We hire out access machines and build our own specials in a 25-person steel fabrication shop. Painters, roofers and tree crews want a tracked boom lift with a two-person basket that levels itself on sloping gardens and building plots.

1. Lift two people with tools, 230 kg in all, to 12 m working height (2 m above the basket floor).
2. Reach with that load, from the machine's centre to the basket's middle: at least 4.5 m over the side on level ground, and 3.5 m in any direction on a slope.
3. Work on slopes up to 10 degrees, whichever way they fall, with the basket level. Be ready to lift within 30 seconds of stopping.
4. Turn all the way round, again and again, without having to unwind.
5. Pass a 2.2 m site gate. Travel at 2 km/h on the flat and climb a 30% loading ramp with nobody aboard.
6. Press on lawns with no more than 45 kPa on average.
7. Weigh 2,700 kg, so that it can ride on our 3.5 t trailers.
8. Work a full shift outdoors, away from the mains, in rain and in wind to 12.5 m/s. It must be ready again within minutes when its energy runs out.
9. Meet EN 280, with a guardrail of at least 1,100 mm. Someone on the ground must be able to bring the basket down when all power has failed.
10. The main isolating switch, and the filler of any hydraulics, must be reachable without tools.
11. We will build 40 a year, at a factory cost of no more than 48,000 euros each. Our press brake folds 2,500 mm, and our trimming table takes pieces up to 1,250 mm long.

# The design

**Standing on a slope**

Thirty seconds from stopping to lifting rules out outriggers, which must be set down on pads and lifted again at every move. Levelling only the basket is quick, but the boom would still lean downhill and use up the reach. So I level the whole turret on its tracks.

The levelling frame can sit under the slew drive or on top of it. Underneath, both axes would have to hold the full boom moment, because the boom can point along either. On top, the frame turns with the boom, and only pitch sees that moment. I put it on top. The price is that the slew axis leans with the ground: 230 kg of load and 130 kg of basket at 5 m on 10 degrees ask 360 × 9.81 × 5 × sin 10° = 3.1 kN m. The bought worm drive gives 6 kN m and holds itself. A 400 N hand push takes another 2.0, which leaves 0.9 for boom, jib and wind. Whether that is enough must be worked out before release; if not, a bigger drive is due.

Pitch has two 63/35 cylinders. They pull with 2 × 2,155 mm² × 17.5 MPa = 75 kN on a lever of 0.54 m, so 41 kN m near level and 39 rated. Basket and load at 5.3 m ask 19, and with boom, hand force and wind about 28. Roll has one 80/35 cylinder. Its lever is 162 mm when level and 146 at the worse end, which leaves 4,064 mm² × 17.5 MPa × 0.146 m = 10.4 kN m. A 400 N side push on the raised basket makes about 4.2, and a basket swivelled sideways another 2. The remaining 4.2 is for wind, whose moment I have yet to work out; if it is more, the cylinder needs a larger bore.

Each axis moves 10 degrees at 2 degrees a second. Full roll and full pitch together would be a steeper slope than 10 degrees and would bring the tail down on the tracks, so the controller keeps the pair within a 10 degree cone. The pitch pin lies only 40 mm from the slew axis, so that the tail dips little.

**Wide to work, narrow to travel**

Reach over the side wants wide tracks and the gate wants narrow ones. Sliding beams would need long machined fits that sit in mud. I hang each track on two 390 mm arms with upright pins instead. They swing through 60 degrees and bring each track in by 390 × (1 − cos 60°) = 195 mm. The width over the belts goes from 2,320 to 1,930 mm.

The belts are 230 wide and lie flat over 1,870 mm. Two travel motors of 1,400 N m on a 150 mm sprocket radius pull 18.7 kN; the 30% ramp asks about 8.4 kN plus rolling drag. The second speed gives 2.45 km/h.

**Getting to 12 m**

One telescopic section and a jib are enough. A second section would add another set of pads and another cylinder. The boom pin is 1,980 mm up. With the boom at 75 degrees, 2,600 mm of telescope out and the jib at 80 degrees to the ground, the floor stands at 10.03 m.

The outer boom is a 210 × 320 box and the inner one 170 × 280, both of 4 mm S355. With the boom steep and right out, basket and load bend the outer box at the lift lugs with 360 × 9.81 × 4.7 m = 16.6 kN m, and jib and inner boom add about 6. On a section modulus of 332 cm³ that is 70 MPa. High-strength plate would therefore add cost where strength isn't short. The local pressure of the sliding pads matters more, so I add 5 mm doublers and three collars at the mouth. Both booms are folded as half shells, none longer than 2,400 mm, to suit the brake.

The lift cylinder has a 70 mm bore: 67 kN on its shortest lever of 0.85 m is 57 kN m, against about 40 for boom, jib, basket and load. The jib must swing 140 degrees, over which a cylinder pinned straight to it would lose its lever. It works through rockers and couplers instead, and gives 10.2 kN m. A level jib with full basket asks about 10, which is thin; the relief setting allows 12.2. With the load 0.2 m further out, at the rail, it asks 230 × 9.81 × 0.2 m = 0.5 kN m more. That is over the rated 10.2, so this cylinder must get a larger bore.

The basket could be kept level by a parallel rod, but that would have to follow a telescope and a folding jib. A cylinder under sensor control does it over 180 degrees. The basket hangs on a load cell that reads the same wherever people stand. Two 30 mm pins stand free in 36 mm holes and catch the basket if the cell breaks.

**Power, hoses and rescue**

A battery big enough for a shift needs hours on a charger that the site may not have. I take a 12.5 kW diesel with a tandem pump: 28 l/min at 210 bar is 9.8 kW of oil power. A rotary union with a slip ring stands in the slew drive's bore, so the turret turns without end. Hoses run to the boom in a free loop near its foot pin, then through an energy chain inside it.

For rescue, a hand pump and six valve levers lie under a lid with thumb screws. They work slew, lift, telescope, jib, basket levelling and basket rotation.

**Made by 25 people, 40 times a year**

Castings would need patterns, and this shop cuts and welds. The steel frames are mostly laser-cut S355, and their pin holes are reamed or bored in line after welding. The slew drive's two seats are ground then as well. With 28 kN m allowed for load, boom, hand force and wind, its inner circle of twelve M16 bolts sees about 4 × 28 kN m / (12 × 0.27 m) = 35 kN a bolt, well under the preload of grade 10.9, about 110 kN. The basket is welded aluminium, because weight at the tip costs reach.

The hood is 3 mm ASA, vacuum-formed over one-sided tools. Injection tools would never pay at 40 a year. A whole flank would be some 1,650 mm long, so I split it into door and quarter for the trimming table. Both doors have quarter-turn latches. Behind one are battery and isolator, behind the other the oil filler.

Assembly goes upward: centre frame with slew drive and union, arms, track units, slew table, gimbal, turret, power unit, boom, jib, basket, hoses, covers. Nearly all pins are held by a flag and one screw, so most joints can be opened without disturbing their neighbours.

**Check against the brief**

- 12 m working height: met, 12.03 m on level ground. With full load the telescope runs right out only from 55 degrees of lift.
- Reach: to be tested. I estimate 5.3 m over the side on the level, and 4.1 m in the worst direction on a slope, both at the present 2,965 kg. With lighter frames and a higher turret it will reach less, and on a slope there is only 0.6 m to lose.
- 10 degrees, ready in 30 s: met by stroke and speed, about 5 s. The tracks need 10 s to go out, and do so while the machine still rolls. The tail's clearance of some 25 mm depends on the controller and is to be tested. That gap would crush an arm laid over the track, which needs 120 mm, so the turret must stand 95 mm higher. On webs of 20 mm plate instead of 15 that adds 23 kg, and it costs about 0.1 m of reach on a slope. The travel of lift, jib and basket has to be worked out again for that height.
- Endless turning: met, through the rotary union and slip ring.
- Gate: met, 1,930 mm of 2,200.
- 2 km/h and the ramp: met by calculation, with 2.45 km/h, and 18.7 kN against 8.4 plus drag.
- Ground pressure: met, 36 kPa with full load, where 45 is allowed.
- Mass: missed. Tracks 585, centre frame 550, slew table and gimbal 225, turret 870, boom 475, jib 130 and basket 130 make 2,965 kg, 265 too many. Taking off all five counterweight plates would save only 68 kg and cost reach. These 265 kg, and what the other changes add, must come out of the steel of centre frame and turret, the tail last, and reach and stresses then have to be worked out again. The 25 mm belly plate must stay, because it alone holds the slew drive against the boom's moment.
- Full shift, rain and wind: to be tested, with 15 l of fuel. Refilling takes minutes.
- EN 280: the rail stands 1,124 mm above the floor, met. Stability, overload and rescue are to be tested.
- Access without tools: met, behind the doors' quarter-turn latches.
- Press brake and trimming table: met, 2,400 and about 1,110 mm at most, within 2,500 and 1,250.
- 48,000 euros: not costed; bought parts, material and shop hours still have to be priced. Plain S355 plate, a bought slew drive and one-sided forming tools serve it.

The weak spots are high stresses in plain plate, which stay open: an estimated 200 to 220 MPa in the bridges over the roll cylinder, and up to 230 MPa in the jib with the load at the outer rail. Both get strain gauges on the first machine. They don't show how long a weld lasts, so its fatigue life under EN 280's load cycles must be worked out too, with thicker plate where it falls short. A heavier jib asks still more of its cylinder, since the present one has only 0.2 kN m to spare even with the load in the middle.

The higher turret, the lighter frames, the larger jib cylinder and any thicker plate are not yet in the model that follows. I hold back its release for all four.

design.py (build123d, millimetres) builds the pieces and their assembly, and ends with product, the parts list, where each made piece names the folder of its shop programs. Its other words: bodies: what moves as one, the first standing still; joins: how the copies of a body hold; joints: a tree, each at 0 in the pose drawn; after: joints that move first; holds_by: the pair that keeps a setting, or hand, or load; stops: copies that meet at the end of a range; loops: pins that close a linkage; couples: gears, screws, belts and cables; cables: drawn only; order: each copy with the way it comes from, and how far; show: about six seconds of the product at work; set: formed after fitting; along: threaded on before the wire is fixed; in_place: wound, tied or threaded where it sits; carries: the load of its use; yearly: how many are made in a year; spec: the ratings, loads, sizes and flows of such a product; drives: what moves each axis; tools: tool points with their payload. Part 1 of 8:

FILE: design.py
"""Self-levelling tracked boom lift, 12 m working height, 2700 kg, diesel-hydraulic."""
from functools import cache
from math import acos, atan2, ceil, copysign, cos, degrees, floor, pi, radians, sin, sqrt, tan

from build123d import *


SLEW, LIFT, JIB, SWIVEL = -95, 17.3, -99, 6
WIDEN_RANGE, LEVEL_RANGE, LIFT_RANGE, JIB_RANGE, SWIVEL_RANGE = (0, 60), (-10, 10), (0, 75), (-110, 30), (-80, 80)
BASKET_RANGE = (-80, 100)  # the basket's floor against the jib; the controller keeps lift and jib together within it
TELESCOPE = 2600
SIDES = (-1, 1)
BEND_R = {1.5: 2, 2: 3, 3: 5, 4: 8, 5: 10, 6: 14}  # inside radius by thickness
CLEAR = {3: 3.4, 5: 5.5, 6: 6.6, 8: 9, 10: 11, 12: 13.5, 16: 17.5}  # ISO 273 medium
PIN_PLAY, CUT_PLAY = 0.06, 0.3  # off a pin, whose holes are reamed in line after welding; on a laser-cut hole that takes a boss
PRESS = 0.05  # the least oversize of a bush or insert as sold
DRILL_CONE = 0.6  # the slope at the end of a reamed seat
BUSH_OD = {25: 28, 30: 34, 40: 44}  # ISO 3547
CIRCLIP = {30: (28.6, 1.6, 1.5), 40: (37.5, 1.85, 1.75)}  # DIN 471: groove, its width, ring
CIRCLIP_LUGS = {30: (5, 3.5, 2, 4.2), 40: (6, 4.4, 2.5, 5.6)}  # lug, back, plier hole, gap
FLAG_T, FLAG_ARM, PIN_LEAD, FLAG_CHAMFER, PIN_PROUD = 6, 40, 0.6, 3, 5
STUD_D, STUD_PRESS, STUD_FILLET = 40, 0.03, 2  # ground studs, pressed into reamed or bored seats
WASHER_T, NIPPLE_D = 1.5, 6  # bronze thrust washers; grease nipples to DIN 71412
WELD_CHAMFER = 4  # on a boss that ends flush with its plate; the bead is dressed

# ---------------------------------------------------------------- tracks: x to the rear, y from the belt's middle
GAUGE, BELT_W, BELT_LINKS = 2090, 230, 65
SPROCKET_X, IDLER_X, WHEEL_Z = -1010, 860, 180
BELT_IN_R, BELT_PITCH_R, BELT_OUT_R, SPROCKET_TEETH = 138, 150, 162, 13
FRAME_Y, FRAME_TOP, FRAME_EDGE, FRAME_T, FRAME_X = 105, 275, 105, 6, (-865, 895)
ROLLER_XS, ROLLER_Z = [-766 + 218 * k for k in range(7)], 104
BULKHEAD_X, THRUST_X, TENSION_Z, IDLER_SLOT_X = -850, 365, 215, 685  # the idler can go back 65
TENSION_BOLTS = [(THRUST_X + 23, y) for y in (-37, 37)]  # through the top of the frame
LUG_BULKHEAD_X, POST_BULKHEAD_X, SADDLE_X = -622, -195, 625  # they carry the lugs' pull across the frame
HORN_Y, HORN_Z = 143, 66  # the first and the last reach out under the lug that an arm stands on
MOTOR_PLATE_Y, GUARD_Y, HUB_PCD, MOTOR_PCD = (52, 77), 160, 198, 192  # inboard
RAIL_ZS = (154.5, 205.5)
LUG_ZS, LUG_T, POST_LUG_ZS, POST_LUG_T, KING_PIN_Y = (FRAME_EDGE, 240), 20, (120, 240), 15, 165
POST_D, POST_BORE, POST_SEAT = 80, 36, 70  # the tube that a width ram pushes on

# ---------------------------------------------------------------- centre frame and swing arms
ARM_X, ARM_Y, ARM_L, ARM_W = 610, 490, 390, 90
ARM_ROOT_Z, ARM_TIP_Z, ARM_CAP_T, ARM_T, ARM_KNEE = (289.5, 469.5), (126.5, 239.5), 10, 12, 55
HULL_X, HULL_Y, HULL_T, BELLY_Z, DECK_Z, EAR_Z = 665, 400, 12, (264, 289), (406, 414), (471, 491)
RIB_X, HATCH, HATCH_SCREW = 350, 320, 340
RAM_BASE, RAM_POST_X, RAM_Z, RAM_HOSE = (-500, 450), -185, 375, (-425, 322)
RING_PCD, TABLE_PCD, RING_BOLTS, UNION_PCD, UNION_NOSE = 380, 270, 12, 110, 76
SKIM, SEAT_HALF, DOWEL_D, DOWEL_L, DOWEL_LEAD = 0.3, 215, 12, 40, 2.5  # the slew drive's two seats are ground flat after welding, and dowelled
DOWEL_SEAT = DOWEL_D - 0.03  # P7
TORQUE_PIN, TORQUE_PIN_D, FORK_Z = (62, 0), 16, 467  # the union's spindle is carried round by a pin in a fork, and floats otherwise
PAN_SCREWS = [(x, y) for x in (-520, 0, 520) for y in (-255, 255)]

# ---------------------------------------------------------------- levelling gimbal: x along the boom, from the slew axis
TABLE_Z, SPINE_Y, SPINE_T, SPINE_Z = (402, 422), 55, 15, (478, 578)
GIMBAL_RISE = 20  # the spine's webs carry gimbal and turret so much higher than their sizes say: room under the tail
SIDE_W, SIDE_WALL = 80, 10  # the gimbal's side tubes
GIMBAL_X, GIMBAL_Y, GIMBAL_END_T, ROLL_Z = (-450, 490), 290, 20, 528
ROLL_RAM_X, ROLL_RAM_FOOT, ROLL_RAM_HEAD, ROLL_RAM_NECK, ROLL_EAR_T = 190, (-150, 690), (215, 690), 75, 15
PITCH_PIN, PITCH_LUG_T = (40, 640), 20  # near the slew axis, so that the tail dips little over the hull
GIMBAL_GUARD_Y, GUARD_TAB_XS, GUARD_SCREW_ZS = 265, (-11, 289), (596, 626)
PITCH_RAM_Y, PITCH_RAM_FOOT, PITCH_RAM_HEAD = 255, (-495, 525), (-520, 1150)
EYE_W, CLEVIS_T = 35, 12  # the short cylinders' eyes, and the lugs beside them
CLEVIS = EYE_W / 2 + 1 + CLEVIS_T / 2
CLEVIS_OUT, EAR_OUT = CLEVIS + CLEVIS_T / 2, CLEVIS - CLEVIS_T / 2 + ROLL_EAR_T
ROLL_PACKER_T, ROLL_BRIDGE_T = 20, 20  # two bridges take the roll cylinder's moment across to both side tubes; packers hold them clear of its barrel
BRIDGE_IN, BRIDGE_OUT = EAR_OUT + ROLL_PACKER_T, EAR_OUT + ROLL_PACKER_T + ROLL_BRIDGE_T

# ---------------------------------------------------------------- turret
CHEEK_Y, CHEEK_T, TURRET_FLOOR_Z, TRAY_Z = 165, 10, (775, 785), (652, 672)
BOOM_PIN, LIFT_FOOT, CRADLE_BOLT, CRADLE_BARS = (-1140, 1960), (-345, 1200), (-987, 1600), [(-1052, 1538), (-1105, 1490)]
CHEEK_PEAK, CHEEK_KNEE, CHEEK_NOSE = (-1110, 2030), (60, 1178), (440, 965)
GUSSET_AT, LID_SCREWS_AT, EYE_AT = (390, 990), (70, 380), 300  # along the cheek's upper edges
HOSE_BARS, HOSE_BAR_D, LOOP_HEADINGS = [(-615, 1295), (38, -113)], 30, (205, 55)  # on the turret and on the boom's foot; the lines hang free between them
NOSE_PLAN, NOSE_Z, NOSE_LAMP_Z = [(425, -232), (490, -145), (490, 145), (425, 232)], (662, 932), 830
CHEEK_LAMPS = [(-1020, 1862), (-1105, 1868)]
EYE_BOLTS = [(x, -62) for x in (-45, 0, 45)]
CHEEK_FOOT, CHEEK_SCREWS, CHEEK_HOLES = (380, 640), [(0, 1185), (-160, 1192), (-15, 903), (-85, 903)], [(x, 1070) for x in (150, -15, -178)]  # the screws take hose clamps
WALL_Y, WALL_T = 298, 6
WEIGHT, WEIGHT_T, WEIGHT_PLATES = (-1465, -1125, 312, 520), 25, 5  # on the tray, across from the tanks
WEIGHT_BOLTS = [(x, 416) for x in (-1400, -1170)]
BAY_HOSE_HOLE, BAY_HOSE_D = (-400, 900), 70
ENGINE_BOLTS = [(x, y) for x in (-1090, -1370) for y in (-135, 135)]
ENGINE_X, CRANK_Z, PUMP_BOLT_Y, EXHAUST = -1000, 870, 53, (-1440, 235)
EXHAUST_D, EXHAUST_Z, TAIL_PIPE_Z, TAIL_PIPE_L = 38, 720, 748, 60  # the gas leaves level at the tail, outside the tracks and away from them
COOLER_WALL_X, COOLER_WALL_TOP, COOLER_WALL_ZS = (-1505, -1480), 1316, (740, 1250)  # it shuts the bay round the core, and is counterweight too
CORE, FAN_Z, COOLER_BOLTS = (220, 762, 1178), 970, [(y, z) for y in (-236, 236) for z in (790, 1150)]  # half width, bottom, top
AIR_OUTLET = (-1632, -1510, -290, 290)  # through the tray, behind the core
BATTERY, BATTERY_POLES = (-1060, -853, 312, 487, 190), [(x, 345) for x in (-1030, -883)]  # EN 50342 case L1
BATTERY_BOLTS = [(x, 400) for x in (-838, -1075)]
OIL_TANK, OIL_BOLTS = (-1040, -500, -462, -312, 1130), [(x, -387) for x in (-480, -1060)]  # 35 l, filled with 30; the rods take 8.3 of them
OIL_FLOOR_T, BAFFLE_X, BAFFLE_TOP, DROP_TUBE_Z = 4, -770, 900, 760  # the oil comes back 200 under its lowest level, beyond a baffle
OIL_DRAIN, RESCUE_PORT, PORT_BOSS_D, PORT_BOSS_T = (-960, -387), (-345, 715), 32, 12
GAUGE_X, GAUGE_ZS, GAUGE_PAD_T = -930, (953, 1080), 10  # the oil stands at 1065 with the boom stowed, and at 955 with all rods out
CLEAN_OUT, CLEAN_OUT_RIM, SEAL_T, SEAL_GAP = (-1000, -820, -435, -339), 22, 2, 1.6  # the gasket, and the gap that it is squeezed into
FUEL_BOLTS = [(x, -400) for x in (-1100, -1470)]
VALVE_X, VALVE_PITCH, VALVE_SECTIONS, HAND_LEVERS = -100, 36, 12, 6  # the levers of slew, boom, jib and basket lie under the nose lid
VALVE_BOLTS = [(x, y) for x in (VALVE_X - 13, VALVE_X + VALVE_SECTIONS * VALVE_PITCH + 13) for y in (-70, 70)]
CONTROLLER_SCREWS = [(x, 1080) for x in (-790, -1010)]
HAND_PUMP_BOLTS = [(405, y) for y in (-25, -115)]  # beside the hand levers
NECK_SCREWS = [(x, 1245) for x in (-1185, -1125)]
OIL_FILTER, FILTER_SCREW_X, FILTER_PORT_Z = (-680, -387), 48, OIL_TANK[4] + 37
RETURN_HOLE, WALL_HOLE_D = (OIL_FILTER[0], FILTER_PORT_Z), 56
SUCTION, SUCTION_R = [(-860, y, z) for y, z in ((-365, 715), (-235, 715), (-235, 880), (-110, 880))], 60  # from the tank's floor toward the pump
FUEL_CAP, WATER_CAP, CAP_Z = (-1155, -200), (-1430, 175), (1312, 1332)
OVERFLOW_Z, BOTTLE, BOTTLE_SCREWS = 1314, (80, -150, 0, 1196, 1285), [(y, 1240) for y in (-165, 15)]  # on the cooler wall, away from the silencer

# ---------------------------------------------------------------- hood
HOOD_CROWN = (-1550, -2315, 3640)  # centre and radius of the roof line
HOOD_PLAN = [(320, 100), (-390, 525, 700), (-930, 568, 3000), (-1525, 562, 150), (-1660, 415, 200), (-1672, 100)]
HOOD_SEAM_Y, HOOD_BOTTOM, HOOD_CREASE, HOOD_TUCK, HOOD_LEAN, HOOD_TOP, SHOULDER_R = 305, 675, 765, 70, 42, 1400, 80
SKIRT_CREASE, CREASE_R, RIM_R, FLOOR_R, FLANK_R = 755, 25, 12, 6, 7
ROOF_FALL, ROOF_FRONT, TAIL_X, TAIL_BOTTOM, SKIRT_BOTTOM = 3, -760, -1664, 800, 715
DOOR_END = -1130  # the side cover is two pieces, each within the router's table
SKIRT_LINE = [(-860, 655), (-1110, 935, 60), (-1300, 982, 300), (-1545, 992, 40), (-1630, 857, 30), (-1630, 655)]
UPPER_VENT = [(-1200, 1092, 12), (-1232, 1188, 12), (-1470, 1204, 12), (-1436, 1120, 12)]
LOWER_VENT = [(-1215, 790, 12), (-1195, 908, 12), (-1478, 928, 12), (-1498, 790, 12)]
PANEL_RECESS = [(-455, 868, 15), (-455, 1035, 15), (-675, 1050, 15), (-675, 868, 15)]
HANDLE_RECESS = [(-785, 808, 14), (-785, 842, 14), (-935, 842, 14), (-935, 808, 14)]
UPPER_VENT_Y, LOWER_VENT_Y, PANEL_Y, HANDLE_Y = 512, 535, 480, 545
FLANK_RECESS = [(-265, 1065, 60), (-700, 1152, 600), (-1100, 1210, 900), (-1510, 1252, 55), (-1510, 1075, 55), (-1150, 1042, 300), (-748, 890, 200), (-685, 818, 60), (-405, 800, 60)]
FLANK_Y, FLANK_DEEP = 520, 8
TAIL_RECESSES = [(872, 1105, 250, 270), (1192, 1220, 250, 250)]  # bottom, top, and their half widths
UPPER_VENT_SCREWS, LOWER_VENT_SCREWS, LATCH_AT = [(-1222, 1110), (-1447, 1188)], [(-1215, 892), (-1478, 806)], (-805, 825)
HINGE_Z, HINGE_HALF, KNUCKLE, DOOR_SWING, KEEPER_X = 850, 60, (5, -10), 100, -835  # each door swings about its front edge
HINGE_T, KNUCKLE_D, HINGE_PIN_D, HINGE_SCREW_X, HINGE_SCREW_Z, DOOR_PAD_T = 6, 18, 10, -54, 40, 6
DOOR_TUBE_D, DOOR_TUBE_R, DOOR_TUBE_Z = 20, 50, 790  # a tube frame, bonded in on pads, takes the wind and a push to the hinge
DOOR_TUBE = [(0, -105, DOOR_TUBE_Z, 0), (0, -290, DOOR_TUBE_Z, 0), (1, -500, DOOR_TUBE_Z, 0), (1, -745, DOOR_TUBE_Z, 0), (1, -745, 950, FLANK_DEEP), (2, -960, 1085, FLANK_DEEP), (2, -1115, 1150, FLANK_DEEP)]  # facet, x, z, depth
ROOF_TAB_XS, ROOF_TAB_Y, ROOF_BAR_X, TAIL_BAR_ZS, BAR_SCREW_Y = (-1210, -1480), 328, -800, (830, 1148), 270
COVER_T = {"door": 3, "quarter": 3, "skirt": 3, "roof": 3}  # walls after forming
BOX_X, BOX_Z, BOX_Y, BOX_ROW_Z = (-680, -450), (800, 1045), 474, 952
BOX_FLANGE, BOX_FLANGE_T, BOX_PLUG = 20, 4, (385, 850)
GASKET_T, GASKET_GAP = 3, 2  # closed-cell foam, and the gap that it is squeezed into

# ---------------------------------------------------------------- boom: x along it, from its foot pin
SHELL_T, OUTER, INNER = 4, (105, -170, -490, 45), (85, -190, -470, 40)  # half width, top, bottom, chamfer
OUTER_X, MOUTH_X = (300, 2500), (3340, 3780)  # shells are butted within the brake's 2500
INNER_X, HEAD_END, HEAD_T, TRAY_TOP = (330, 2730), 3790, 10, -400
LIFT_HEAD, TELE_FOOT, TELE_HEAD, JIB_RAM_FOOT = (2590, -545), (215, -365), (3010, -365), (3130, -255)
FOOT_T, FOOT_EDGE, FOOT_EYE_AT = 12, [(45, 40), (490, -272)], 215
PAD, PAD_HOLE, PAD_TOP_Y, PAD_SOLE_Y, PAD_MOUTH_Y = (100, 30, 14.7), 30, 62, 29, 21  # no pad runs on a lengthwise seam
SHIM_T, PAD_SLEEVE, PAD_FLOOR = 1, 4.7, 3.7  # shims are picked to leave a pad 0.3 of play; a rear pad's screws bear on sleeves, whose flanges lie on this floor
INSERT, DOUBLER_T = (9, 8, 14, 2), 5  # a pad's insert: body across and high, flange across and high
PAD_TOP_X, PAD_SOLE_X, PAD_SIDES, PAD_REAR_X, PAD_REAR_ZS = 3285, 3720, [(3585, -408), (3200, -212)], 400, (-408, -218)  # side pads bear next to the webs' corners
COLLAR_XS, COLLAR_DEEP = (3667, 3720, 3773), 40  # they carry the sole pads' load out to the webs
JIB_PIN, ROCKER_PIN, ROCKER_L, COUPLER_L, COUPLER_PIN, COUPLER_BOSS_D = (4090, -115), (4017, -29), 305, 234, 152, 60
NOSE_X, NOSE_T, STUD_SEAT, STUD_HEAD, STUD_HEAD_T, STUD_CHAMFER = 3800, 25, 50, 60, 9, 6  # the doublers that hold the rockers' studs, whose heads are welded in
ROCKER_T, ROCKER_EYE, ROCKER_Y, LINK_T, COUPLER_Y = 20, 35, 121, 10, 137
COUPLER_BOSS = 2 * COUPLER_Y - LINK_T - 0.4  # it spaces the couplers
HUMP, HEAD_COVER = [(3378, -190), (3400, -135), (3855, 25)], (190, 478)  # the cover's ends, along the hump
HEAD_SCREWS = [*((x, -268) for x in (3293, 3444, 3575)), (3740, -378), (3450, -165), (3410, -178), (3600, -84), (3835, 0)]  # they take hose clamps
KEEPER_AT, KEEPER_D, BROW_STRIP_SCREWS = (3995, 42), 20, [(3332, y) for y in (-75, -25, 25, 75)]  # a tube keeps the hoses down over the knuckle
GUIDE_X, GUIDE_Y, GUIDE_Z, SHOE_X, SHOE_PLAY = (335, 2995), 61, (-424, -416), (2915, 2990), 0.5  # two rails hold the shoe on the cylinder's gland
ROD_BORE = 32  # of the telescope cylinder's rod
CHAIN_X, CHAIN_Z, CHAIN_SCREW_Y = (540, 780, 1910), (-312, -212), 45  # loop, moving end, fixed end; the two runs
MANIFOLD_X, HOSE_D, WIRE_AT = (1840, 1960), 9.5, (-70, -262)  # hoses to SAE 100R18, DN 5, which bend round 30; the draw wire's line

# ---------------------------------------------------------------- jib: x along it, from its head pin
JIB_L, JIB_Y, JIB_Z, JIB_SEAM, JIB_PLATE_T = 1660, 64, (-100, 130), -15, 10
LEVEL_FOOT, LEVEL_ROCKER_PIN, LEVEL_CRANK = (860, -50), (1563, -76), (64, 93)
LEVEL_ROCKER_L, LEVEL_COUPLER_L, LEVEL_ROCKER_Y, LEVEL_COUPLER_Y, LEVEL_LINK_T = 216, 200, 32.5, 22, 10
JIB_GLAND, JIB_GLAND_D, JIB_SCREWS = (1195, 88), 44, [(425, 15), (425, -42)]  # the rotator's hoses leave here; the screws take hose clamps
BELLY_X, HEAD_PLATE_END, FOOT_PLATE_END, FOOT_PLATE_TOP = (290, 1525), 490, 1230, 155  # where they lap, packers join the plates to the belly
JIB_SLOT, JIB_STRAP_X, JIB_TIE_X = (335, 392, -45, -31), 410, (1320, 1410, 1560)  # the slot is welded to the packer behind it
CABLE_COVER, COVER_HALF, COVER_TOP, COVER_SCREWS = (240, 1320), 52, 160, [(x, 143) for x in (255, 1128)]
CLAMP_X, CLAMP, CLAMP_SCREWS, GUARD_D = 1350, (30, 50, 39), (-16.5, 16.5), 22  # DIN 3015-1 group 3, with its cover plate; the basket cable's spiral guard
JIB_SENSOR, SENSOR_SEAT, SENSOR_SEAT_T = (1110, 24), (1082, 1165, -12, 60), 10

# ---------------------------------------------------------------- rotator and basket: x outward, from the levelling pin
CARRIER_Y, CARRIER_FLANGE_X, ROTATOR_X, ROTATOR_Z, ROTATOR_PCD = 44, (125, 140), 250, (-195, 10), 76
ROTATOR_BOLTS = [(y, z) for y in (-22, 22) for z in (-55, -150)]
ROTATOR_FLANGE, FIT_SHIM = 16, 3  # what goes between welded walls takes a shim, picked from 0.5 to 6 in steps of 0.5
YOKE_Z, FLANGE_HOLES = (ROTATOR_Z[0] - FIT_SHIM, ROTATOR_Z[1]), (ROTATOR_PCD + 6, 4, 45)
YOKE_Y, SUPPORT_Y, HANGER_PINS, CATCH_D = 78, 91, [(400, 10), (400, -190)], 36  # the pins stand free in the yoke, and catch the basket if the cell breaks
CELL_X, CELL_Y, CELL_Z, CELL_PLATE_T = (372, 455), 70, (-140, -20), 20  # the basket hangs on this load cell alone
CELL_BOLTS = [(y, z) for y in (-55, 55) for z in (-120, -40)]
BUFFER_SCREWS = [(x, -237) for x in (190, 245, 300)]
YOKE_SCREWS = [(x, 34) for x in (190, 255, 320)]  # they take cable clamps
BEAM_XS, BEAM_Z, BEAM_HALF, SOCKET_Y, KEEL = (510, 1157), (-98, -58), 530, 490, [(620, -207), (1150, -98)]
BASKET_X, BASKET_Y, BASKET_BOLT_Y, FRAME_TUBE, FLOOR_T, JOIST_Y = (490, 1177), 709, 420, 40, 4, 230
SLEEVE_D, SLEEVE_BORE = 20, 12  # welded through the tubes where the basket is bolted down
POST, POST_TOP, TOE_TOP, RAIL_D, RAIL_IN = 100, 1077, 140, 30, 22
POST_WALL, TOE_T, RIVET_AT, RIVET_ZS, RIVET_HOLE = 2.5, 3, 75, (10, 100), 4.9
TOP_RAIL_Z, HAND_RAIL_Z, HAND_RAIL_OUT, MID_RAIL_Z, MID_RAIL_D = 1095, 1045, 50, 590, 25
GATE_Y, CONSOLE_Y, CONSOLE_BOLT_ZS = 360, 300, (780, 860)
CONSOLE_BACK = [(560, 720), (400, 720), (352, 985), (400, 1025), (400, 1290), (480, 1290)]
DESK_EDGE = [(406, 1135), (670, 1010)]
DESK_RIM, DESK_FRAME_T, CONSOLE_DRAINS = (36, 24), 8, [(540, y) for y in (-280, 280)]  # the frame's width at the back and elsewhere
DESK_SCREWS = [(x, y) for x in (22, 280) for y in (-285, -95, 95, 285)] + [(151, y) for y in (-285, 285)]
JOYSTICKS, DESK_STOP, DESK_TOGGLES, DESK_DISPLAY = [(190, -200), (190, 200)], (70, 215), [(225, y) for y in (-90, -30, 30, 90)], (70, -200)
BOARD, BOARD_HOLES, BOARD_RISE = (100, 70), [(x, y) for x in (-45, 45) for y in (-30, 30)], 12
BASKET_SENSOR, ANCHOR_Z, ANCHOR_T, SUPPORT_T = (590, -150), 190, 10, 10
SENSOR_SCREWS = (-26, 26)


# ---------------------------------------------------------------- sketch and feature helpers
FAR = 5000
PLANES = {"x": Plane.YZ, "y": Plane.XZ, "z": Plane.XY}


def polar(r, angle):
    return Vector(r * cos(radians(angle)), r * sin(radians(angle)))


def heading(v):
    return degrees(atan2(v.Y, v.X))


def ring(d, count, first=0, about=(0, 0)):
    """Points on a bolt circle."""
    return [tuple(Vector(about) + polar(d / 2, first + 360 * k / count))[:2] for k in range(count)]


def grid(xs, ys):
    return [(x, y) for x in xs for y in ys]


def both(v):
    return (-v, v)


def eye(centre, r):
    """In an outline: the edge runs round this centre at radius r."""
    return (*tuple(centre)[:2], 0, r)


def outline(*nodes):
    """A face through corners (x, y), rounded corners (x, y, radius) and eyes."""
    nodes = [(*n, 0, 0)[:4] for n in nodes]
    if sum(a[0] * b[1] - b[0] * a[1] for a, b in zip(nodes, nodes[1:] + nodes[:1])) < -1e-6:
        nodes.reverse()
    sides, arcs = [], []
    for a, b in zip(nodes, nodes[1:] + nodes[:1]):
        span = Vector(b[:2]) - Vector(a[:2])
        out = polar(1, heading(span) - degrees(acos((a[3] - b[3]) / span.length)))
        sides.append([Vector(a[:2]) + out * a[3], Vector(b[:2]) + out * b[3], heading(out) + 90])
    for k, (x, y, r, wrap) in enumerate(nodes):
        before, after = sides[k - 1], sides[k]
        turn = (after[2] - before[2]) % 360 if wrap else (after[2] - before[2] + 180) % 360 - 180
        if r:
            setback = r * tan(radians(abs(turn) / 2))
            before[1], after[0] = before[1] - polar(setback, before[2]), after[0] + polar(setback, after[2])
        if r or wrap:
            arcs.append(Edge.make_tangent_arc(before[1], polar(1, before[2]), after[0]))
    face = Face(Wire([*arcs, *(Edge.make_line(a, b) for a, b, _ in sides if (a - b).length > 1e-5)]))
    return face if face.normal_at().Z > 0 else -face


def rect(x0, x1, y0, y1, r=0):
    return outline((x0, y0, r), (x1, y0, r), (x1, y1, r), (x0, y1, r))


def disc(d, centre=(0, 0)):
    return Face(Wire.make_circle(d / 2, Plane(tuple(centre)[:2])))


def mirrored(*nodes):
    """The nodes of an outline that is symmetric about its first coordinate's zero, from those of one half."""
    return [*nodes, *((-n[0], *n[1:]) for n in reversed(nodes) if n[0])]


def strip(line, t):
    """The section of a bent sheet: one face runs along line, and the metal lies on its left."""
    points = [Vector(p) for p in line]
    ways = [heading(b - a) for a, b in zip(points, points[1:])]
    near, far = [], []
    for p, a, b in zip(points, ways[:1] + ways, ways + ways[-1:]):
        turn = (b - a + 180) % 360 - 180
        q = p + polar(t / cos(radians(turn / 2)), a + turn / 2 + 90)
        near.append((p.X, p.Y, (BEND_R[t] + t * (turn > 0)) * (abs(turn) > 0.01)))
        far.append((q.X, q.Y, (BEND_R[t] + t * (turn < 0)) * (abs(turn) > 0.01)))
    return outline(*near, *reversed(far))


def pad(axis, sketch, start, end, mode=Mode.ADD):
    """Extrudes a sketch along an axis, from start to end. Its coordinates are the two other axes, in their order."""
    plane = PLANES[axis]
    way = -plane.z_dir if axis == "y" else plane.z_dir
    extrude((plane * sketch).moved(Location(way * start)), end - start, dir=way, mode=mode)


def cut(axis, sketch, start=-FAR, end=FAR):
    pad(axis, sketch, start, end, Mode.SUBTRACT)


def holes(axis, d, centres, start=-FAR, end=FAR):
    cut(axis, Sketch([disc(d, c) for c in centres]), start, end)


def block(x0, x1, y0, y1, z0, z1, r=0, mode=Mode.ADD):
    pad("z", rect(x0, x1, y0, y1, r), z0, z1, mode)


def turn(*profile, mode=Mode.ADD):
    """Revolves a profile of (radius, z) about z."""
    revolve(Plane.XZ * outline(*profile), Axis.Z, mode=mode)


def meet(a, ra, b, rb):
    """Where a link of length ra from a meets one of length rb from b, on the left of a to b."""
    span = Vector(b) - Vector(a)
    return Vector(a) + polar(ra, heading(span) + degrees(acos((ra**2 + span.length**2 - rb**2) / (2 * ra * span.length))))


def inset(nodes, d):
    """Corners that run anticlockwise, moved in by d."""
    points, out = [Vector(n[:2]) for n in nodes], []
    for k, (p, n) in enumerate(zip(points, nodes)):
        a, b = heading(p - points[k - 1]), heading(points[(k + 1) % len(points)] - p)
        bend = (b - a + 180) % 360 - 180
        q = p + polar(d / cos(radians(bend / 2)), a + bend / 2 + 90)
        out.append((q.X, q.Y, n[2] - copysign(1, bend) * d if n[2:] and n[2] else 0))
    return out


def at(x, y, z, axis="z", way=1):
    """A place whose z points along an axis of the link."""
    return Plane((x, y, z), x_dir=(0, 1, 0) if axis == "x" else (1, 0, 0), z_dir=[way * (axis == a) for a in "xyz"]).location


def beside(point, y, way=None):
    """A place on a side face, at a point of the side view; its z points outward."""
    return at(tuple(point)[0], y, tuple(point)[1], "y", way or copysign(1, y))


def along(a, b, y=0):
    """A place at a in the side view, with x toward b."""
    return Pos(tuple(a)[0], y, tuple(a)[1]) * Rot(0, -heading(Vector(b) - Vector(a)), 0)


def span(a, b):
    return (Vector(b) - Vector(a)).length


def swung(point, angle, about=(0, 0)):
    return Vector(about) + Vector(point).rotate(Axis.Z, angle)


def plate(axis, sketch, t, *drilled):
    """A flat piece about its middle plane; drilled: pairs of a diameter and its centres."""
    with BuildPart() as piece:
        pad(axis, sketch, -t / 2, t / 2)
        for d, centres in drilled:
            holes(axis, d, centres)
    return piece.part


def box_tube(axis, w, h, wall, start, end, *drilled):
    with BuildPart() as piece:
        pad(axis, rect(-w / 2, w / 2, -h / 2, h / 2, 2 * wall) - rect(wall - w / 2, w / 2 - wall, wall - h / 2, h / 2 - wall, wall), start, end)
        for across, d, centres in drilled:
            holes(across, d, centres)
    return piece.part


def round_tube(d, length, *copes, wall=2):
    """A rail along z; copes: the diameter of each tube that crosses an end, and the z of its axis."""
    with BuildPart() as piece:
        pad("z", disc(d) - disc(d - 2 * wall), 0, length)
        for across, z in copes:
            holes("x", across, [(0, z)])
    return piece.part


def bent_tube(points, r, d=RAIL_D):
    with BuildPart() as piece:
        with BuildLine() as path:
            FilletPolyline(*points, radius=r)
        with BuildSketch(Plane(points[0], z_dir=Vector(points[1]) - Vector(points[0]))):
            Circle(d / 2)
            Circle(d / 2 - 2, mode=Mode.SUBTRACT)
        sweep(path=path.wire())
    return piece.part


def other_hand(part):
    with BuildPart() as piece:
        add(mirror(part, Plane.XZ, mode=Mode.PRIVATE))
    return piece.part


def screw_holes(d, places, reach=12):
    """Holes along the z of each place."""
    add([place * Solid.make_cylinder(d / 2, 2 * reach, Plane.XY.offset(-reach)) for place in places], mode=Mode.SUBTRACT)


# ---------------------------------------------------------------- pins, bosses and standard parts
@cache
def make_bolt(d, length):
    flats, head = {6: (10, 4), 8: (13, 5.3), 10: (16, 6.4), 12: (18, 7.5), 16: (24, 10)}[d]
    with BuildPart() as bolt:
        pad("z", outline(*ring(flats / cos(pi / 6), 6)), 0, head)
        pad("z", disc(d), -length, 0)
    return bolt.part


@cache
def make_cap_screw(d, length):
    head, key = {3: (5.5, 2.5), 6: (10, 5), 8: (13, 6), 10: (16, 8), 12: (18, 10), 16: (24, 14)}[d]
    with BuildPart() as screw:
        turn((0, -length), (d / 2, -length), (d / 2, 0), (head / 2, 0), (head / 2, d), (0, d))
        cut("z", outline(*ring(key / cos(pi / 6), 6)), d / 2, d)
    return screw.part


@cache
def make_button_screw(d, length):
    head, high, key = {6: (10.5, 3.3, 4), 8: (14, 4.4, 5)}[d]
    with BuildPart() as screw:
        turn((0, -length), (d / 2, -length), (d / 2, 0), (head / 2, 0), (head / 2, 0.3 * high), (0.25 * head, high), (0, high))
        cut("z", outline(*ring(key / cos(pi / 6), 6)), 0.4 * high, high)
    return screw.part


@cache
def make_cover_screw():
    """M6 x 14 on its captive washer, which bears at z = 0."""
    with BuildPart() as screw:
        add(Pos(0, 0, 1.6) * make_button_screw(6, 14))
        pad("z", disc(18), 0, 1.6)
    return screw.part


@cache
def make_grommet(hole, wall):
    r, bore = hole / 2, min(hole / 2 - 10, 18)
    with BuildPart() as grommet:
        turn((bore, 3), (r + 6, 3, 2), (r + 6, 0), (r, 0), (r, -wall), (r + 0.8, -wall), (r - 2, -wall - 4), (r - 6, -wall - 4), (r - 6, 0), (bore, 0))
    return grommet.part


@cache
def make_nut(d, flats, high):
    with BuildPart() as nut:
        pad("z", outline(*ring(flats / cos(pi / 6), 6)) - disc(d), 0, high)
    return nut.part


@cache
def make_circlip(d):
    (groove, _, t), (lug, back, hole, gap) = CIRCLIP[d], CIRCLIP_LUGS[d]
    inner, across = groove / 2, gap / 2 + hole
    with BuildPart() as clip:
        with BuildSketch() as flat:
            with Locations((0, 0.2 * back)):
                Circle(inner + 0.8 * back)
            with Locations((-across, -0.6 * inner), (across, -0.6 * inner)):
                Rectangle(2 * hole, inner + lug, align=(Align.CENTER, Align.MAX))
            Circle(inner + lug, mode=Mode.INTERSECT)
            Circle(inner, mode=Mode.SUBTRACT)
            Rectangle(gap, inner + 2 * lug, align=(Align.CENTER, Align.MAX), mode=Mode.SUBTRACT)
            fillet(flat.vertices(), 0.15 * back)
            with Locations([(x, -sqrt((inner + lug - hole) ** 2 - across**2)) for x in both(across)]):
                Circle(hole / 2, mode=Mode.SUBTRACT)
        extrude(amount=t)
    return clip.part


@cache
def make_bush(d, length, wrapped=True):
    r, lead, edge = (BUSH_OD[d] + PRESS) / 2, tan(radians(20)), 0.1 * (BUSH_OD[d] - d)
    end = [(r, 1), (r - lead, 0), (d / 2 + edge, 0), (d / 2, edge)]
    with BuildPart() as bush:
        turn(*end, *((x, length - z) for x, z in reversed(end)))
        if wrapped:
            cut("z", rect(*both(0.05 + 0.008 * r), -d, 0))  # the joint
    return bush.part


def clip_end(d, z, way):
    """The profile of a pin's end beyond z: circlip groove and chamfer."""
    groove, wide, _ = CIRCLIP[d]
    r = (d - PIN_PLAY) / 2
    return [(x, z + way * (0.2 + h)) for x, h in ((r, 0), (groove / 2, 0), (groove / 2, wide), (r, wide), (r, wide + 3), (r - 1, wide + 4), (0, wide + 4))]


@cache
def make_pin(d, grip, clipped=False, proud=0):
    """Its soft head is welded into its flag, which is screwed to the plate; clipped: a circlip holds its far end too; proud: its head stands out for a fillet weld."""
    r, top, edge = (d - PIN_PLAY) / 2, FLAG_T + proud, PIN_LEAD if proud else FLAG_CHAMFER
    tip = clip_end(d, -grip, -1)[::-1] if clipped else [(0, -grip), (r - PIN_LEAD, -grip), (r, PIN_LEAD - grip)]
    with BuildPart() as pin:
        turn(*tip, (r, top - edge), (r - edge, top), (0, top))
    return pin.part


@cache
def make_set_screw(d, length):
    with BuildPart() as screw:
        turn((0, -length), (d / 2 - 1, -length), (d / 2, 1 - length), (d / 2, 0), (0, 0))
        cut("z", outline(*ring(d / 2 / cos(pi / 6), 6)), -d / 2, 0)
    return screw.part


@cache
def make_pin_flag(d):
    return plate("z", outline(eye((0, 0), d / 2 + 8), eye((FLAG_ARM, 0), 13)), FLAG_T, (d + CUT_PLAY, [(0, 0)]), (CLEAR[8], [(FLAG_ARM, 0)]))


def flag_hole(pin, angle):
    return [swung((FLAG_ARM, 0), angle, pin)]


@cache
def make_boss(outside, d, length, edge=1, bore=0):
    """A welded tube about its middle, with a seat for a bush at each end; the large ones are greased between their bushes."""
    r, seat, end = outside / 2, BUSH_OD[d] / 2, length / 2
    half = [*[(r, end - edge)] * bool(edge), (r - edge, end), (seat + 1, end), (seat, end - 1), (seat, end - d), ((bore or d + 1) / 2, end - d)]
    with BuildPart() as boss:
        turn(*half, *((x, -z) for x, z in reversed(half)))
        if d == 40:
            holes("y", NIPPLE_D, [(0, 0)], 0, r)
    return boss.part


@cache
def make_grease_nipple():
    with BuildPart() as nipple:
        turn((0, -5.5), (NIPPLE_D / 2, -5.5), (NIPPLE_D / 2, 3), (2.45, 4.4), (2.45, 5.8), (3.25, 6.8), (3.25, 7.9), (1.6, 10.5), (0, 10.5))
        pad("z", outline(*ring(7 / cos(pi / 6), 6)), 0, 3)
    return nipple.part


@cache
def make_thrust_washer():
    return plate("z", disc(66), WASHER_T, (40.2, [(0, 0)]))


@cache
def make_dowel():
    with BuildPart() as dowel:
        with Locations((0, 0, DOWEL_LEAD)):
            Cylinder(DOWEL_D / 2, DOWEL_L - DOWEL_LEAD, align=(Align.CENTER, Align.CENTER, Align.MIN))
        fillet(dowel.edges().sort_by(Axis.Z)[-1], 0.08 * DOWEL_D)  # the end that is struck
        Cone(DOWEL_D / 2 - DOWEL_LEAD * tan(radians(15)), DOWEL_D / 2, DOWEL_LEAD, align=(Align.CENTER, Align.CENTER, Align.MIN))
    return dowel.part


@cache
def make_thumb_screw():
    with BuildPart() as screw:
        turn((0, -16), (3, -16), (3, 0), (6, 0), (6, 10), (12, 10, 0.5), (12, 15, 0.5), (0, 15))
    return screw.part


@cache
def make_rivet():
    """4.8 x 10, as it is set in a toe board and the wall of a post."""
    grip = TOE_T + POST_WALL
    with BuildPart() as rivet:
        turn((0, -grip - 4.8), (2.6, -grip - 4.8), (3.5, -grip - 1.9), (3, -grip), (2.4, -grip), (2.4, 0), (5, 0), (5, 0.7), (3.2, 1.6), (1.5, 2), (1.5, 0.6), (0, 0.6))
    return rivet.part


@cache
def make_stand_off(d, thread, length):
    deep = 3.5 * thread
    with BuildPart() as post:
        turn((0, -length), (d / 2 - 1, -length), (d / 2, 1 - length), (d / 2, -1), (d / 2 - 1, 0), (thread / 2, 0), (thread / 2, -deep), (0, -deep - 0.3 * thread))
    return post.part


# ---------------------------------------------------------------- hydraulic cylinders, bought to length
class Ram:
    """A double-acting cylinder along x from its foot pin; pins, widths: of its eyes; lengths: what its linkage asks for, pin to pin."""

    def __init__(self, bore, rod, pins, widths, lengths, valve=1, sensor="", foot=0):
        self.bore, self.rod, self.pins, self.widths, self.valve, self.sensor = bore, rod, pins, widths, valve, sensor
        self.closed, self.stroke = floor(min(lengths)), ceil(max(lengths)) - floor(min(lengths))
        self.necks, self.r = (foot or pins[0] / 2 + 17, pins[1] / 2 + 17), bore / 2 + 6

    def eye(self, end):
        x, pin, width = end * self.closed, self.pins[end], self.widths[end]
        pad("y", disc(pin + 28, (x, 0)), -width / 2, width / 2)
        pad("y", rect(x, x + (-1) ** end * (self.necks[end] + 1), -self.rod / 2 - 1, self.rod / 2 + 1), -min(width, self.rod) / 2 + 1, min(width, self.rod) / 2 - 1)
        holes("y", pin, [(x, 0)])

    def barrel(self):
        base, mouth = self.necks[0], self.closed - self.necks[1] - 8
        with BuildPart() as barrel:
            pad("x", disc(2 * self.r), base, mouth)
            pad("x", disc(2 * self.r + 6), mouth - 30, mouth - 4)
            if self.valve:
                block(base + 10, base + 80, -22, 22, *sorted((self.valve * (self.r - 8), self.valve * (self.r + 28))), 3)
            holes("x", self.bore, [(0, 0)], base + 10, base + 45 + self.stroke)
            holes("x", self.rod + 0.1, [(0, 0)], base + 10, mouth)
            self.eye(0)
        return barrel.part

    def piston_rod(self):
        with BuildPart() as rod:
            pad("x", disc(self.bore - 0.1), self.necks[0] + 10, self.necks[0] + 45)
            pad("x", disc(self.rod), self.necks[0] + 10, self.closed - self.necks[1])
            self.eye(1)
        return rod.part

    def out(self, length):
        return Pos(length - self.closed, 0, 0)

    def name(self):
        return f"hydraulic cylinder {self.bore}/{self.rod} x {self.stroke}, {self.closed} closed, bushed eyes {self.pins[0]} and {self.pins[1]}, holding valves, 210 bar{self.sensor}"


def post_place(angle):
    return Vector(RAM_POST_X, ARM_Y) + polar(ARM_L, 90 - angle)


def jib_knee(angle):
    """The pin that joins rocker, coupler and the jib cylinder's rod, on the boom."""
    return meet(swung((COUPLER_PIN, 0), angle, JIB_PIN), COUPLER_L, ROCKER_PIN, ROCKER_L)


def level_knee(angle):
    """The pin that joins the levelling links and their cylinder's rod, on the jib."""
    return meet(LEVEL_ROCKER_PIN, LEVEL_ROCKER_L, swung(LEVEL_CRANK, angle, (JIB_L, 0)), LEVEL_COUPLER_L)


BASKET_TILT = -LIFT - JIB
LIFT_EYE, JIB_KNEE, LEVEL_KNEE = swung(LIFT_HEAD, LIFT, BOOM_PIN), jib_knee(JIB), level_knee(BASKET_TILT)
COUPLER_FOOT, CRANK_PIN = swung((COUPLER_PIN, 0), JIB, JIB_PIN), swung(LEVEL_CRANK, BASKET_TILT, (JIB_L, 0))
WIDEN_RAM = Ram(63, 35, (30, STUD_D), (EYE_W, EYE_W), [span(RAM_BASE, post_place(a)) for a in WIDEN_RANGE], 0, ", stroke sensor")
ROLL_RAM = Ram(80, 35, (30, 30), (EYE_W, EYE_W), [span(ROLL_RAM_FOOT, swung(Vector(ROLL_RAM_HEAD) - (0, ROLL_Z), a, (0, ROLL_Z))) for a in LEVEL_RANGE], 0, ", stroke sensor", ROLL_RAM_NECK)
PITCH_RAM = Ram(63, 35, (30, 30), (EYE_W, EYE_W), [span(PITCH_RAM_FOOT, swung(Vector(PITCH_RAM_HEAD) - PITCH_PIN, a, PITCH_PIN)) for a in LEVEL_RANGE], 0, ", stroke sensor")
LIFT_RAM = Ram(70, 50, (40, 40), (2 * CHEEK_Y - 2, 2 * OUTER[0] - 2), [span(LIFT_FOOT, swung(LIFT_HEAD, a, BOOM_PIN)) for a in LIFT_RANGE], -1, ", two-channel pressure sensors on both sides")
TELE_RAM = Ram(63, 50, (30, 30), (150, 148), [span(TELE_FOOT, TELE_HEAD) + s for s in (0, TELESCOPE)], 1, f", rod of tube 50 x {(50 - ROD_BORE) // 2}, six-way manifold on the barrel, bronze guide shoe on the gland")
JIB_RAM = Ram(70, 40, (30, 30), (148, 2 * ROCKER_Y - ROCKER_T - 2), [span(JIB_RAM_FOOT, jib_knee(a)) for a in JIB_RANGE], -1)
LEVEL_RAM = Ram(75, 35, (25, 25), (110, 33), [span(LEVEL_FOOT, level_knee(a)) for a in BASKET_RANGE], 1)


def guide_shoe():
    """It runs on the sole strip, and between and under the guide rails; with the boom right out it is still 55 within them."""
    sole, y, z = INNER[2] + SHELL_T + DOUBLER_T + SHOE_PLAY, GUIDE_Y - SHOE_PLAY, GUIDE_Z[0] - SHOE_PLAY
    return outline(*mirrored((20, sole), (y + 12, z - 9), (y + 12, z), (y, z), (y, GUIDE_Z[1] + 4), (30, TELE_FOOT[1] - 18))) - disc(TELE_RAM.bore + 2, (0, TELE_FOOT[1]))


def make_telescope_barrel():
    top, (rear, front) = CHAIN_Z[0] - 12 - TELE_FOOT[1], (x - TELE_FOOT[0] for x in MANIFOLD_X)
    with BuildPart() as barrel:
        add(TELE_RAM.barrel())
        pad("x", rect(-66, 66, -18, top) - disc(TELE_RAM.bore + 2), rear, front)  # manifold, and the energy chain's seat
        block(CHAIN_X[2] + 0.2 - TELE_FOOT[0], front, -55, 55, top, top + 24)
        holes("z", 6, [(CHAIN_X[2] - 35 - TELE_FOOT[0], y) for y in both(CHAIN_SCREW_Y)], top - 16, top)
        pad("x", Pos(0, -TELE_FOOT[1]) * guide_shoe(), *(x - TELE_FOOT[0] for x in SHOE_X))
        cut("x", rect(-80, 80, -TELE_RAM.r, 0), TELE_RAM.closed - TELE_RAM.necks[1] - 8, TELE_RAM.closed)  # its toe runs under the rod's eye
        holes("x", 8, [(0, 0)], -30, 0)  # a set screw keeps each eye in the middle of its pin
    return barrel.part


def make_telescope_rod():
    with BuildPart() as rod:
        add(TELE_RAM.piston_rod())
        holes("x", ROD_BORE, [(0, 0)], 0, TELE_RAM.closed - TELE_RAM.necks[1] - 30)
        holes("z", 8, [(TELE_RAM.closed, 0)], -30, 0)
    return rod.part


# ---------------------------------------------------------------- tracks
def belt_place(s):
    """A point of the belt's inner face, s along its pitch line from the sprocket's front, and the angle of its outward normal."""
    run, arc = IDLER_X - SPROCKET_X, pi * BELT_PITCH_R
    s = (s + arc / 2) % (2 * (run + arc))
    if s < arc + run:
        centre, angle = SPROCKET_X + max(s - arc, 0), 90 + 180 * min(s / arc, 1)
    else:
        centre, angle = IDLER_X - max(s - 2 * arc - run, 0), 270 + 180 * min((s - arc - run) / arc, 1)
    return Location(Vector(centre, WHEEL_Z) + polar(BELT_IN_R, angle), angle - 90)


@cache
def make_rubber_track():
    pitch = 2 * (IDLER_X - SPROCKET_X + pi * BELT_PITCH_R) / BELT_LINKS
    band = lambda r: outline(eye((SPROCKET_X, WHEEL_Z), r), eye((IDLER_X, WHEEL_Z), r))
    links = lambda shape, phase: Sketch([belt_place((k + phase) * pitch) * shape for k in range(BELT_LINKS)])
    tread, guide = outline((-22, 18), (22, 18), (13, WHEEL_Z - BELT_IN_R), (-13, WHEEL_Z - BELT_IN_R)), outline((-15, 4), (15, 4), (8, -22), (-8, -22))
    with BuildPart() as belt:
        pad("y", band(BELT_OUT_R) - band(BELT_IN_R), -BELT_W / 2, BELT_W / 2)
        cut("y", links(rect(-19, 19, -5, 30), 0), -15, 15)  # windows between the steel cores
        for s in SIDES:
            pad("y", links(tread, 0.25 * s + 0.25), *sorted((16 * s, BELT_W / 2 * s)))
            pad("y", links(guide, 0.5), *sorted((19 * s, 34 * s)))
    return belt.part

@cache
def make_right_track_frame():
    scallops = [p for x in ROLLER_XS for p in ((x - 62, FRAME_EDGE, 40), (x - 34, 80, 20), (x + 34, 80, 20), (x + 62, FRAME_EDGE, 40))]
    with BuildPart() as frame:  # two angles, butted along the top
        pad("x", strip([(FRAME_Y, 80), (FRAME_Y, FRAME_TOP), (0, FRAME_TOP)], FRAME_T), *FRAME_X)
        cut("y", outline((-900, 0), (-900, FRAME_EDGE), *scallops, (950, FRAME_EDGE), (950, 0)))
        cut("z", rect(-900, BULKHEAD_X, -40, 40, 10) + rect(IDLER_SLOT_X, 950, -50, 50, 15))
        holes("z", CLEAR[12], TENSION_BOLTS)
        holes("y", 2 * BELT_OUT_R, [(SPROCKET_X, WHEEL_Z)])
        holes("y", CLEAR[12], [(x, ROLLER_Z) for x in ROLLER_XS])
        holes("y", 44, [(THRUST_X + 45, 200)])  # reaches the grease valve
        cut("y", Sketch([rect(x - 25, x + 25, 204, 224, 9) for x in (-695, 550)]))  # lashing slots
    return frame.part


@cache
def make_left_track_frame():
    return other_hand(make_right_track_frame())


def frame_inside(bottom):
    y, top = FRAME_Y - FRAME_T, FRAME_TOP - FRAME_T
    return outline((-y, bottom), (y, bottom), (y, top, BEND_R[FRAME_T]), (-y, top, BEND_R[FRAME_T]))


@cache
def make_track_bulkhead():
    return plate("x", frame_inside(106), 20)


def horned_bulkhead():
    y, top, lug, r = FRAME_Y - FRAME_T, FRAME_TOP - FRAME_T, LUG_ZS[0], BEND_R[FRAME_T]
    return outline((-y, 106), (-40, 106, 20), (45, HORN_Z, 20), (112, HORN_Z, 15), (HORN_Y, lug - 10, 5), (HORN_Y, lug), (FRAME_Y + 2, lug), (FRAME_Y + 2, lug - 3), (y, lug - 3), (y, top, r), (-y, top, r))


@cache
def make_lug_bulkhead():
    return plate("x", horned_bulkhead(), 20)


@cache
def make_track_saddle():
    """A bulkhead with a notch in its top for the recoil spring."""
    return plate("x", horned_bulkhead() - rect(-53, 53, 168, 300, 15), 20)


@cache
def make_thrust_plate():
    return plate("x", frame_inside(172), 10)


@cache
def make_motor_plate():
    hub = (SPROCKET_X, WHEEL_Z)
    shape = outline(eye(hub, 114), (BULKHEAD_X, 106), (BULKHEAD_X, FRAME_TOP - FRAME_T), (FRAME_X[0] - 6, FRAME_TOP - FRAME_T))
    return plate("y", shape, MOTOR_PLATE_Y[1] - MOTOR_PLATE_Y[0], (152, [hub]), (CLEAR[12], ring(MOTOR_PCD, 6, 0, hub)))


GUARD_POSTS = ring(MOTOR_PCD + 6, 3, 90, (SPROCKET_X, WHEEL_Z))


@cache
def make_motor_guard():
    shape = outline(eye((SPROCKET_X - 20, WHEEL_Z), 122), (-825, 80, 15), (-825, 275, 15))
    return plate("y", shape, 6, (CLEAR[8], GUARD_POSTS))


@cache
def make_idler_rail():
    return plate("z", rect(720, 890, -13.5, 13.5, 3), 10)


@cache
def make_belt_skid():
    top = WHEEL_Z + BELT_IN_R - 0.5
    return plate("y", outline((-220, FRAME_TOP), (220, FRAME_TOP), (150, top, 120), (-150, top, 120)), 20)


def track_lug(half, r, t, *drilled):
    return plate("z", outline((-half, FRAME_Y), (half, FRAME_Y), eye((0, KING_PIN_Y), r)), t, *drilled)


@cache
def make_arm_lug():
    return track_lug(50, 45, LUG_T, (40, [(0, KING_PIN_Y)]), (8, flag_hole((0, KING_PIN_Y), -90)))


@cache
def make_post_lug():
    return track_lug(130, 58, POST_LUG_T, (POST_D + CUT_PLAY, [(0, KING_PIN_Y)]))


@cache
def make_ram_post():
    r, seat, bottom = POST_D / 2, STUD_D / 2, POST_LUG_ZS[0] - RAM_Z + EYE_W / 2 + 0.2
    with BuildPart() as post:
        turn((POST_BORE / 2, bottom), (r - 1, bottom), (r, bottom + 1), (r, -1), (r - 1, 0), (seat + 1, 0), (seat, -1), (seat, -POST_SEAT), (POST_BORE / 2, -POST_SEAT - (seat - POST_BORE / 2) * DRILL_CONE))
    return post.part


@cache
def make_post_stud():
    r = (STUD_D + STUD_PRESS) / 2
    with BuildPart() as stud:
        turn((0, -POST_SEAT), (r - 1.5, -POST_SEAT), (r, 1.5 - POST_SEAT), (r, -1), ((STUD_D - PIN_PLAY) / 2, -1), *clip_end(STUD_D, EYE_W + 0.2, 1))
    return stud.part


@cache
def make_sprocket():
    tooth = outline((BELT_IN_R - 8, -14), (157, -6, 3), (157, 6, 3), (BELT_IN_R - 8, 14))
    with BuildPart() as sprocket:
        pad("z", disc(2 * BELT_IN_R), -10, 10)
        pad("z", Sketch([Rot(0, 0, 180 + 360 * k / SPROCKET_TEETH) * tooth for k in range(SPROCKET_TEETH)]), -10, 10)
        holes("z", 170.4, [(0, 0)])
        holes("z", CLEAR[10], ring(HUB_PCD, 8))
    return sprocket.part


@cache
def make_travel_motor():
    with BuildPart() as motor:
        turn((0, -60), (60, -60), (60, 36), (110, 36), (110, MOTOR_PLATE_Y[0]), (75, MOTOR_PLATE_Y[0]), (75, 105), (0, 105))
        block(-52, 52, -50, 50, 105, 152, 12)  # brake valve
        holes("z", 12, ring(MOTOR_PCD, 6), 36, MOTOR_PLATE_Y[0])
    return motor.part


@cache
def make_travel_hub():
    with BuildPart() as hub:
        turn((0, -95), (68, -95), (68, -92), (85, -92, 5), (85, 10), (110, 10), (110, 35.8), (60.05, 35.8), (60.05, -60.2), (0, -60.2))
        holes("z", 10, ring(HUB_PCD, 8), 10, 35.8)
        holes("z", 16, ring(84, 2, 60), -95, -89)  # oil plugs
    return hub.part


@cache
def make_roller_shaft():
    end = FRAME_Y - FRAME_T
    half = [(0, end - 26), (6, end - 26), (6, end), (20, end), (20, 86), (12.5, 86)]
    with BuildPart() as shaft:
        turn(*half, *((r, -z) for r, z in reversed(half)))
    return shaft.part


@cache
def make_roller():
    r = ROLLER_Z - WHEEL_Z + BELT_IN_R
    half = [(12.55, 85.8), (r - 3, 85.8), (r, 82), (r, 39), (37, 37)]
    with BuildPart() as roller:
        turn(*half, *((x, -z) for x, z in reversed(half)))
    return roller.part


@cache
def make_idler():
    half = [(17.55, 47.8), (40, 47.8), (45, 14), (95, 14), (100, 44), (112, 44), (112, 17), (BELT_IN_R, 16)]
    with BuildPart() as idler:
        turn(*half, *((x, -z) for x, z in reversed(half)))
    return idler.part


@cache
def make_tensioner():
    seat, top, low, high = THRUST_X + 10, FRAME_TOP - FRAME_T, RAIL_ZS[0] + 5.3, RAIL_ZS[1] - 5.3
    with BuildPart() as unit:
        block(seat, seat + 26, -50, 50, TENSION_Z - 35, top)
        pad("x", disc(56, (0, TENSION_Z)), seat, 702)  # grease cylinder
        for k in range(8):
            pad("x", disc(88, (0, TENSION_Z)), 450 + 32 * k, 468 + 32 * k)  # recoil spring
        block(700, 716, -70, 70, low, TENSION_Z + 40)
        for s in SIDES:
            block(700, 890, *sorted((48 * s, 70 * s)), low, high)
            block(820, 890, *sorted((48 * s, 98 * s)), low, high)
        pad("y", disc(35, (IDLER_X, WHEEL_Z)), -50, 50)
        pad("y", disc(14, (THRUST_X + 45, 205)), -46, 46)
        holes("z", 12, TENSION_BOLTS, top - 24, top)
    return unit.part


# ---------------------------------------------------------------- swing arms and centre frame
ARM_TOP = [(ARM_KNEE, ARM_ROOT_Z[1] - ARM_CAP_T), (ARM_L - ARM_KNEE, ARM_TIP_Z[1] - ARM_CAP_T)]
ARM_SOLE = [(ARM_KNEE, ARM_ROOT_Z[0] + ARM_CAP_T), (ARM_L - ARM_KNEE, ARM_TIP_Z[0] + ARM_CAP_T)]


@cache
def make_arm_cap():
    return plate("z", outline(eye((0, 0), ARM_W / 2), (ARM_KNEE, -ARM_W / 2), (ARM_KNEE, ARM_W / 2)), ARM_CAP_T, (66 + CUT_PLAY, [(0, 0)]))


@cache
def make_arm_web():
    return plate("y", outline((0, ARM_SOLE[0][1]), (0, ARM_TOP[0][1]), *ARM_TOP, (ARM_L, ARM_TOP[1][1]), (ARM_L, ARM_SOLE[1][1]), *ARM_SOLE[::-1]), ARM_T)


def arm_strip(edge):
    return plate("z", rect(8, span(*edge) - 8, ARM_T - ARM_W / 2, ARM_W / 2 - ARM_T), ARM_T)


@cache
def make_arm_top():
    return arm_strip(ARM_TOP)


@cache
def make_arm_sole():
    return arm_strip(ARM_SOLE)


SLEW_Z = (BELLY_Z[1] - SKIM, TABLE_Z[0] + SKIM)


def belly_blank():
    ear = [(ARM_X - 55, HULL_Y), eye((ARM_X, ARM_Y), 45), (HULL_X, HULL_Y)]
    half = mirrored(*ear)[3:] + ear
    shape = outline(*half, *((-n[0], -n[1], *n[2:]) for n in half))
    arms = grid(both(ARM_X), both(ARM_Y))
    return plate("z", shape, BELLY_Z[1] - BELLY_Z[0], (40, arms), (CLEAR[16], ring(RING_PCD, RING_BOLTS, 15)), (UNION_NOSE + CUT_PLAY, [(0, 0)]), (CLEAR[8], ring(UNION_PCD, 4, 45)), (8, PAN_SCREWS), (60, [(-440, y) for y in both(120)]))


def make_belly_plate():
    top = (BELLY_Z[1] - BELLY_Z[0]) / 2
    with BuildPart() as belly:
        add(belly_blank())
        cut("z", rect(*both(SEAT_HALF), *both(SEAT_HALF)), top - SKIM, top)
        holes("z", DOWEL_SEAT, ring(RING_PCD, 2))
    return belly.part
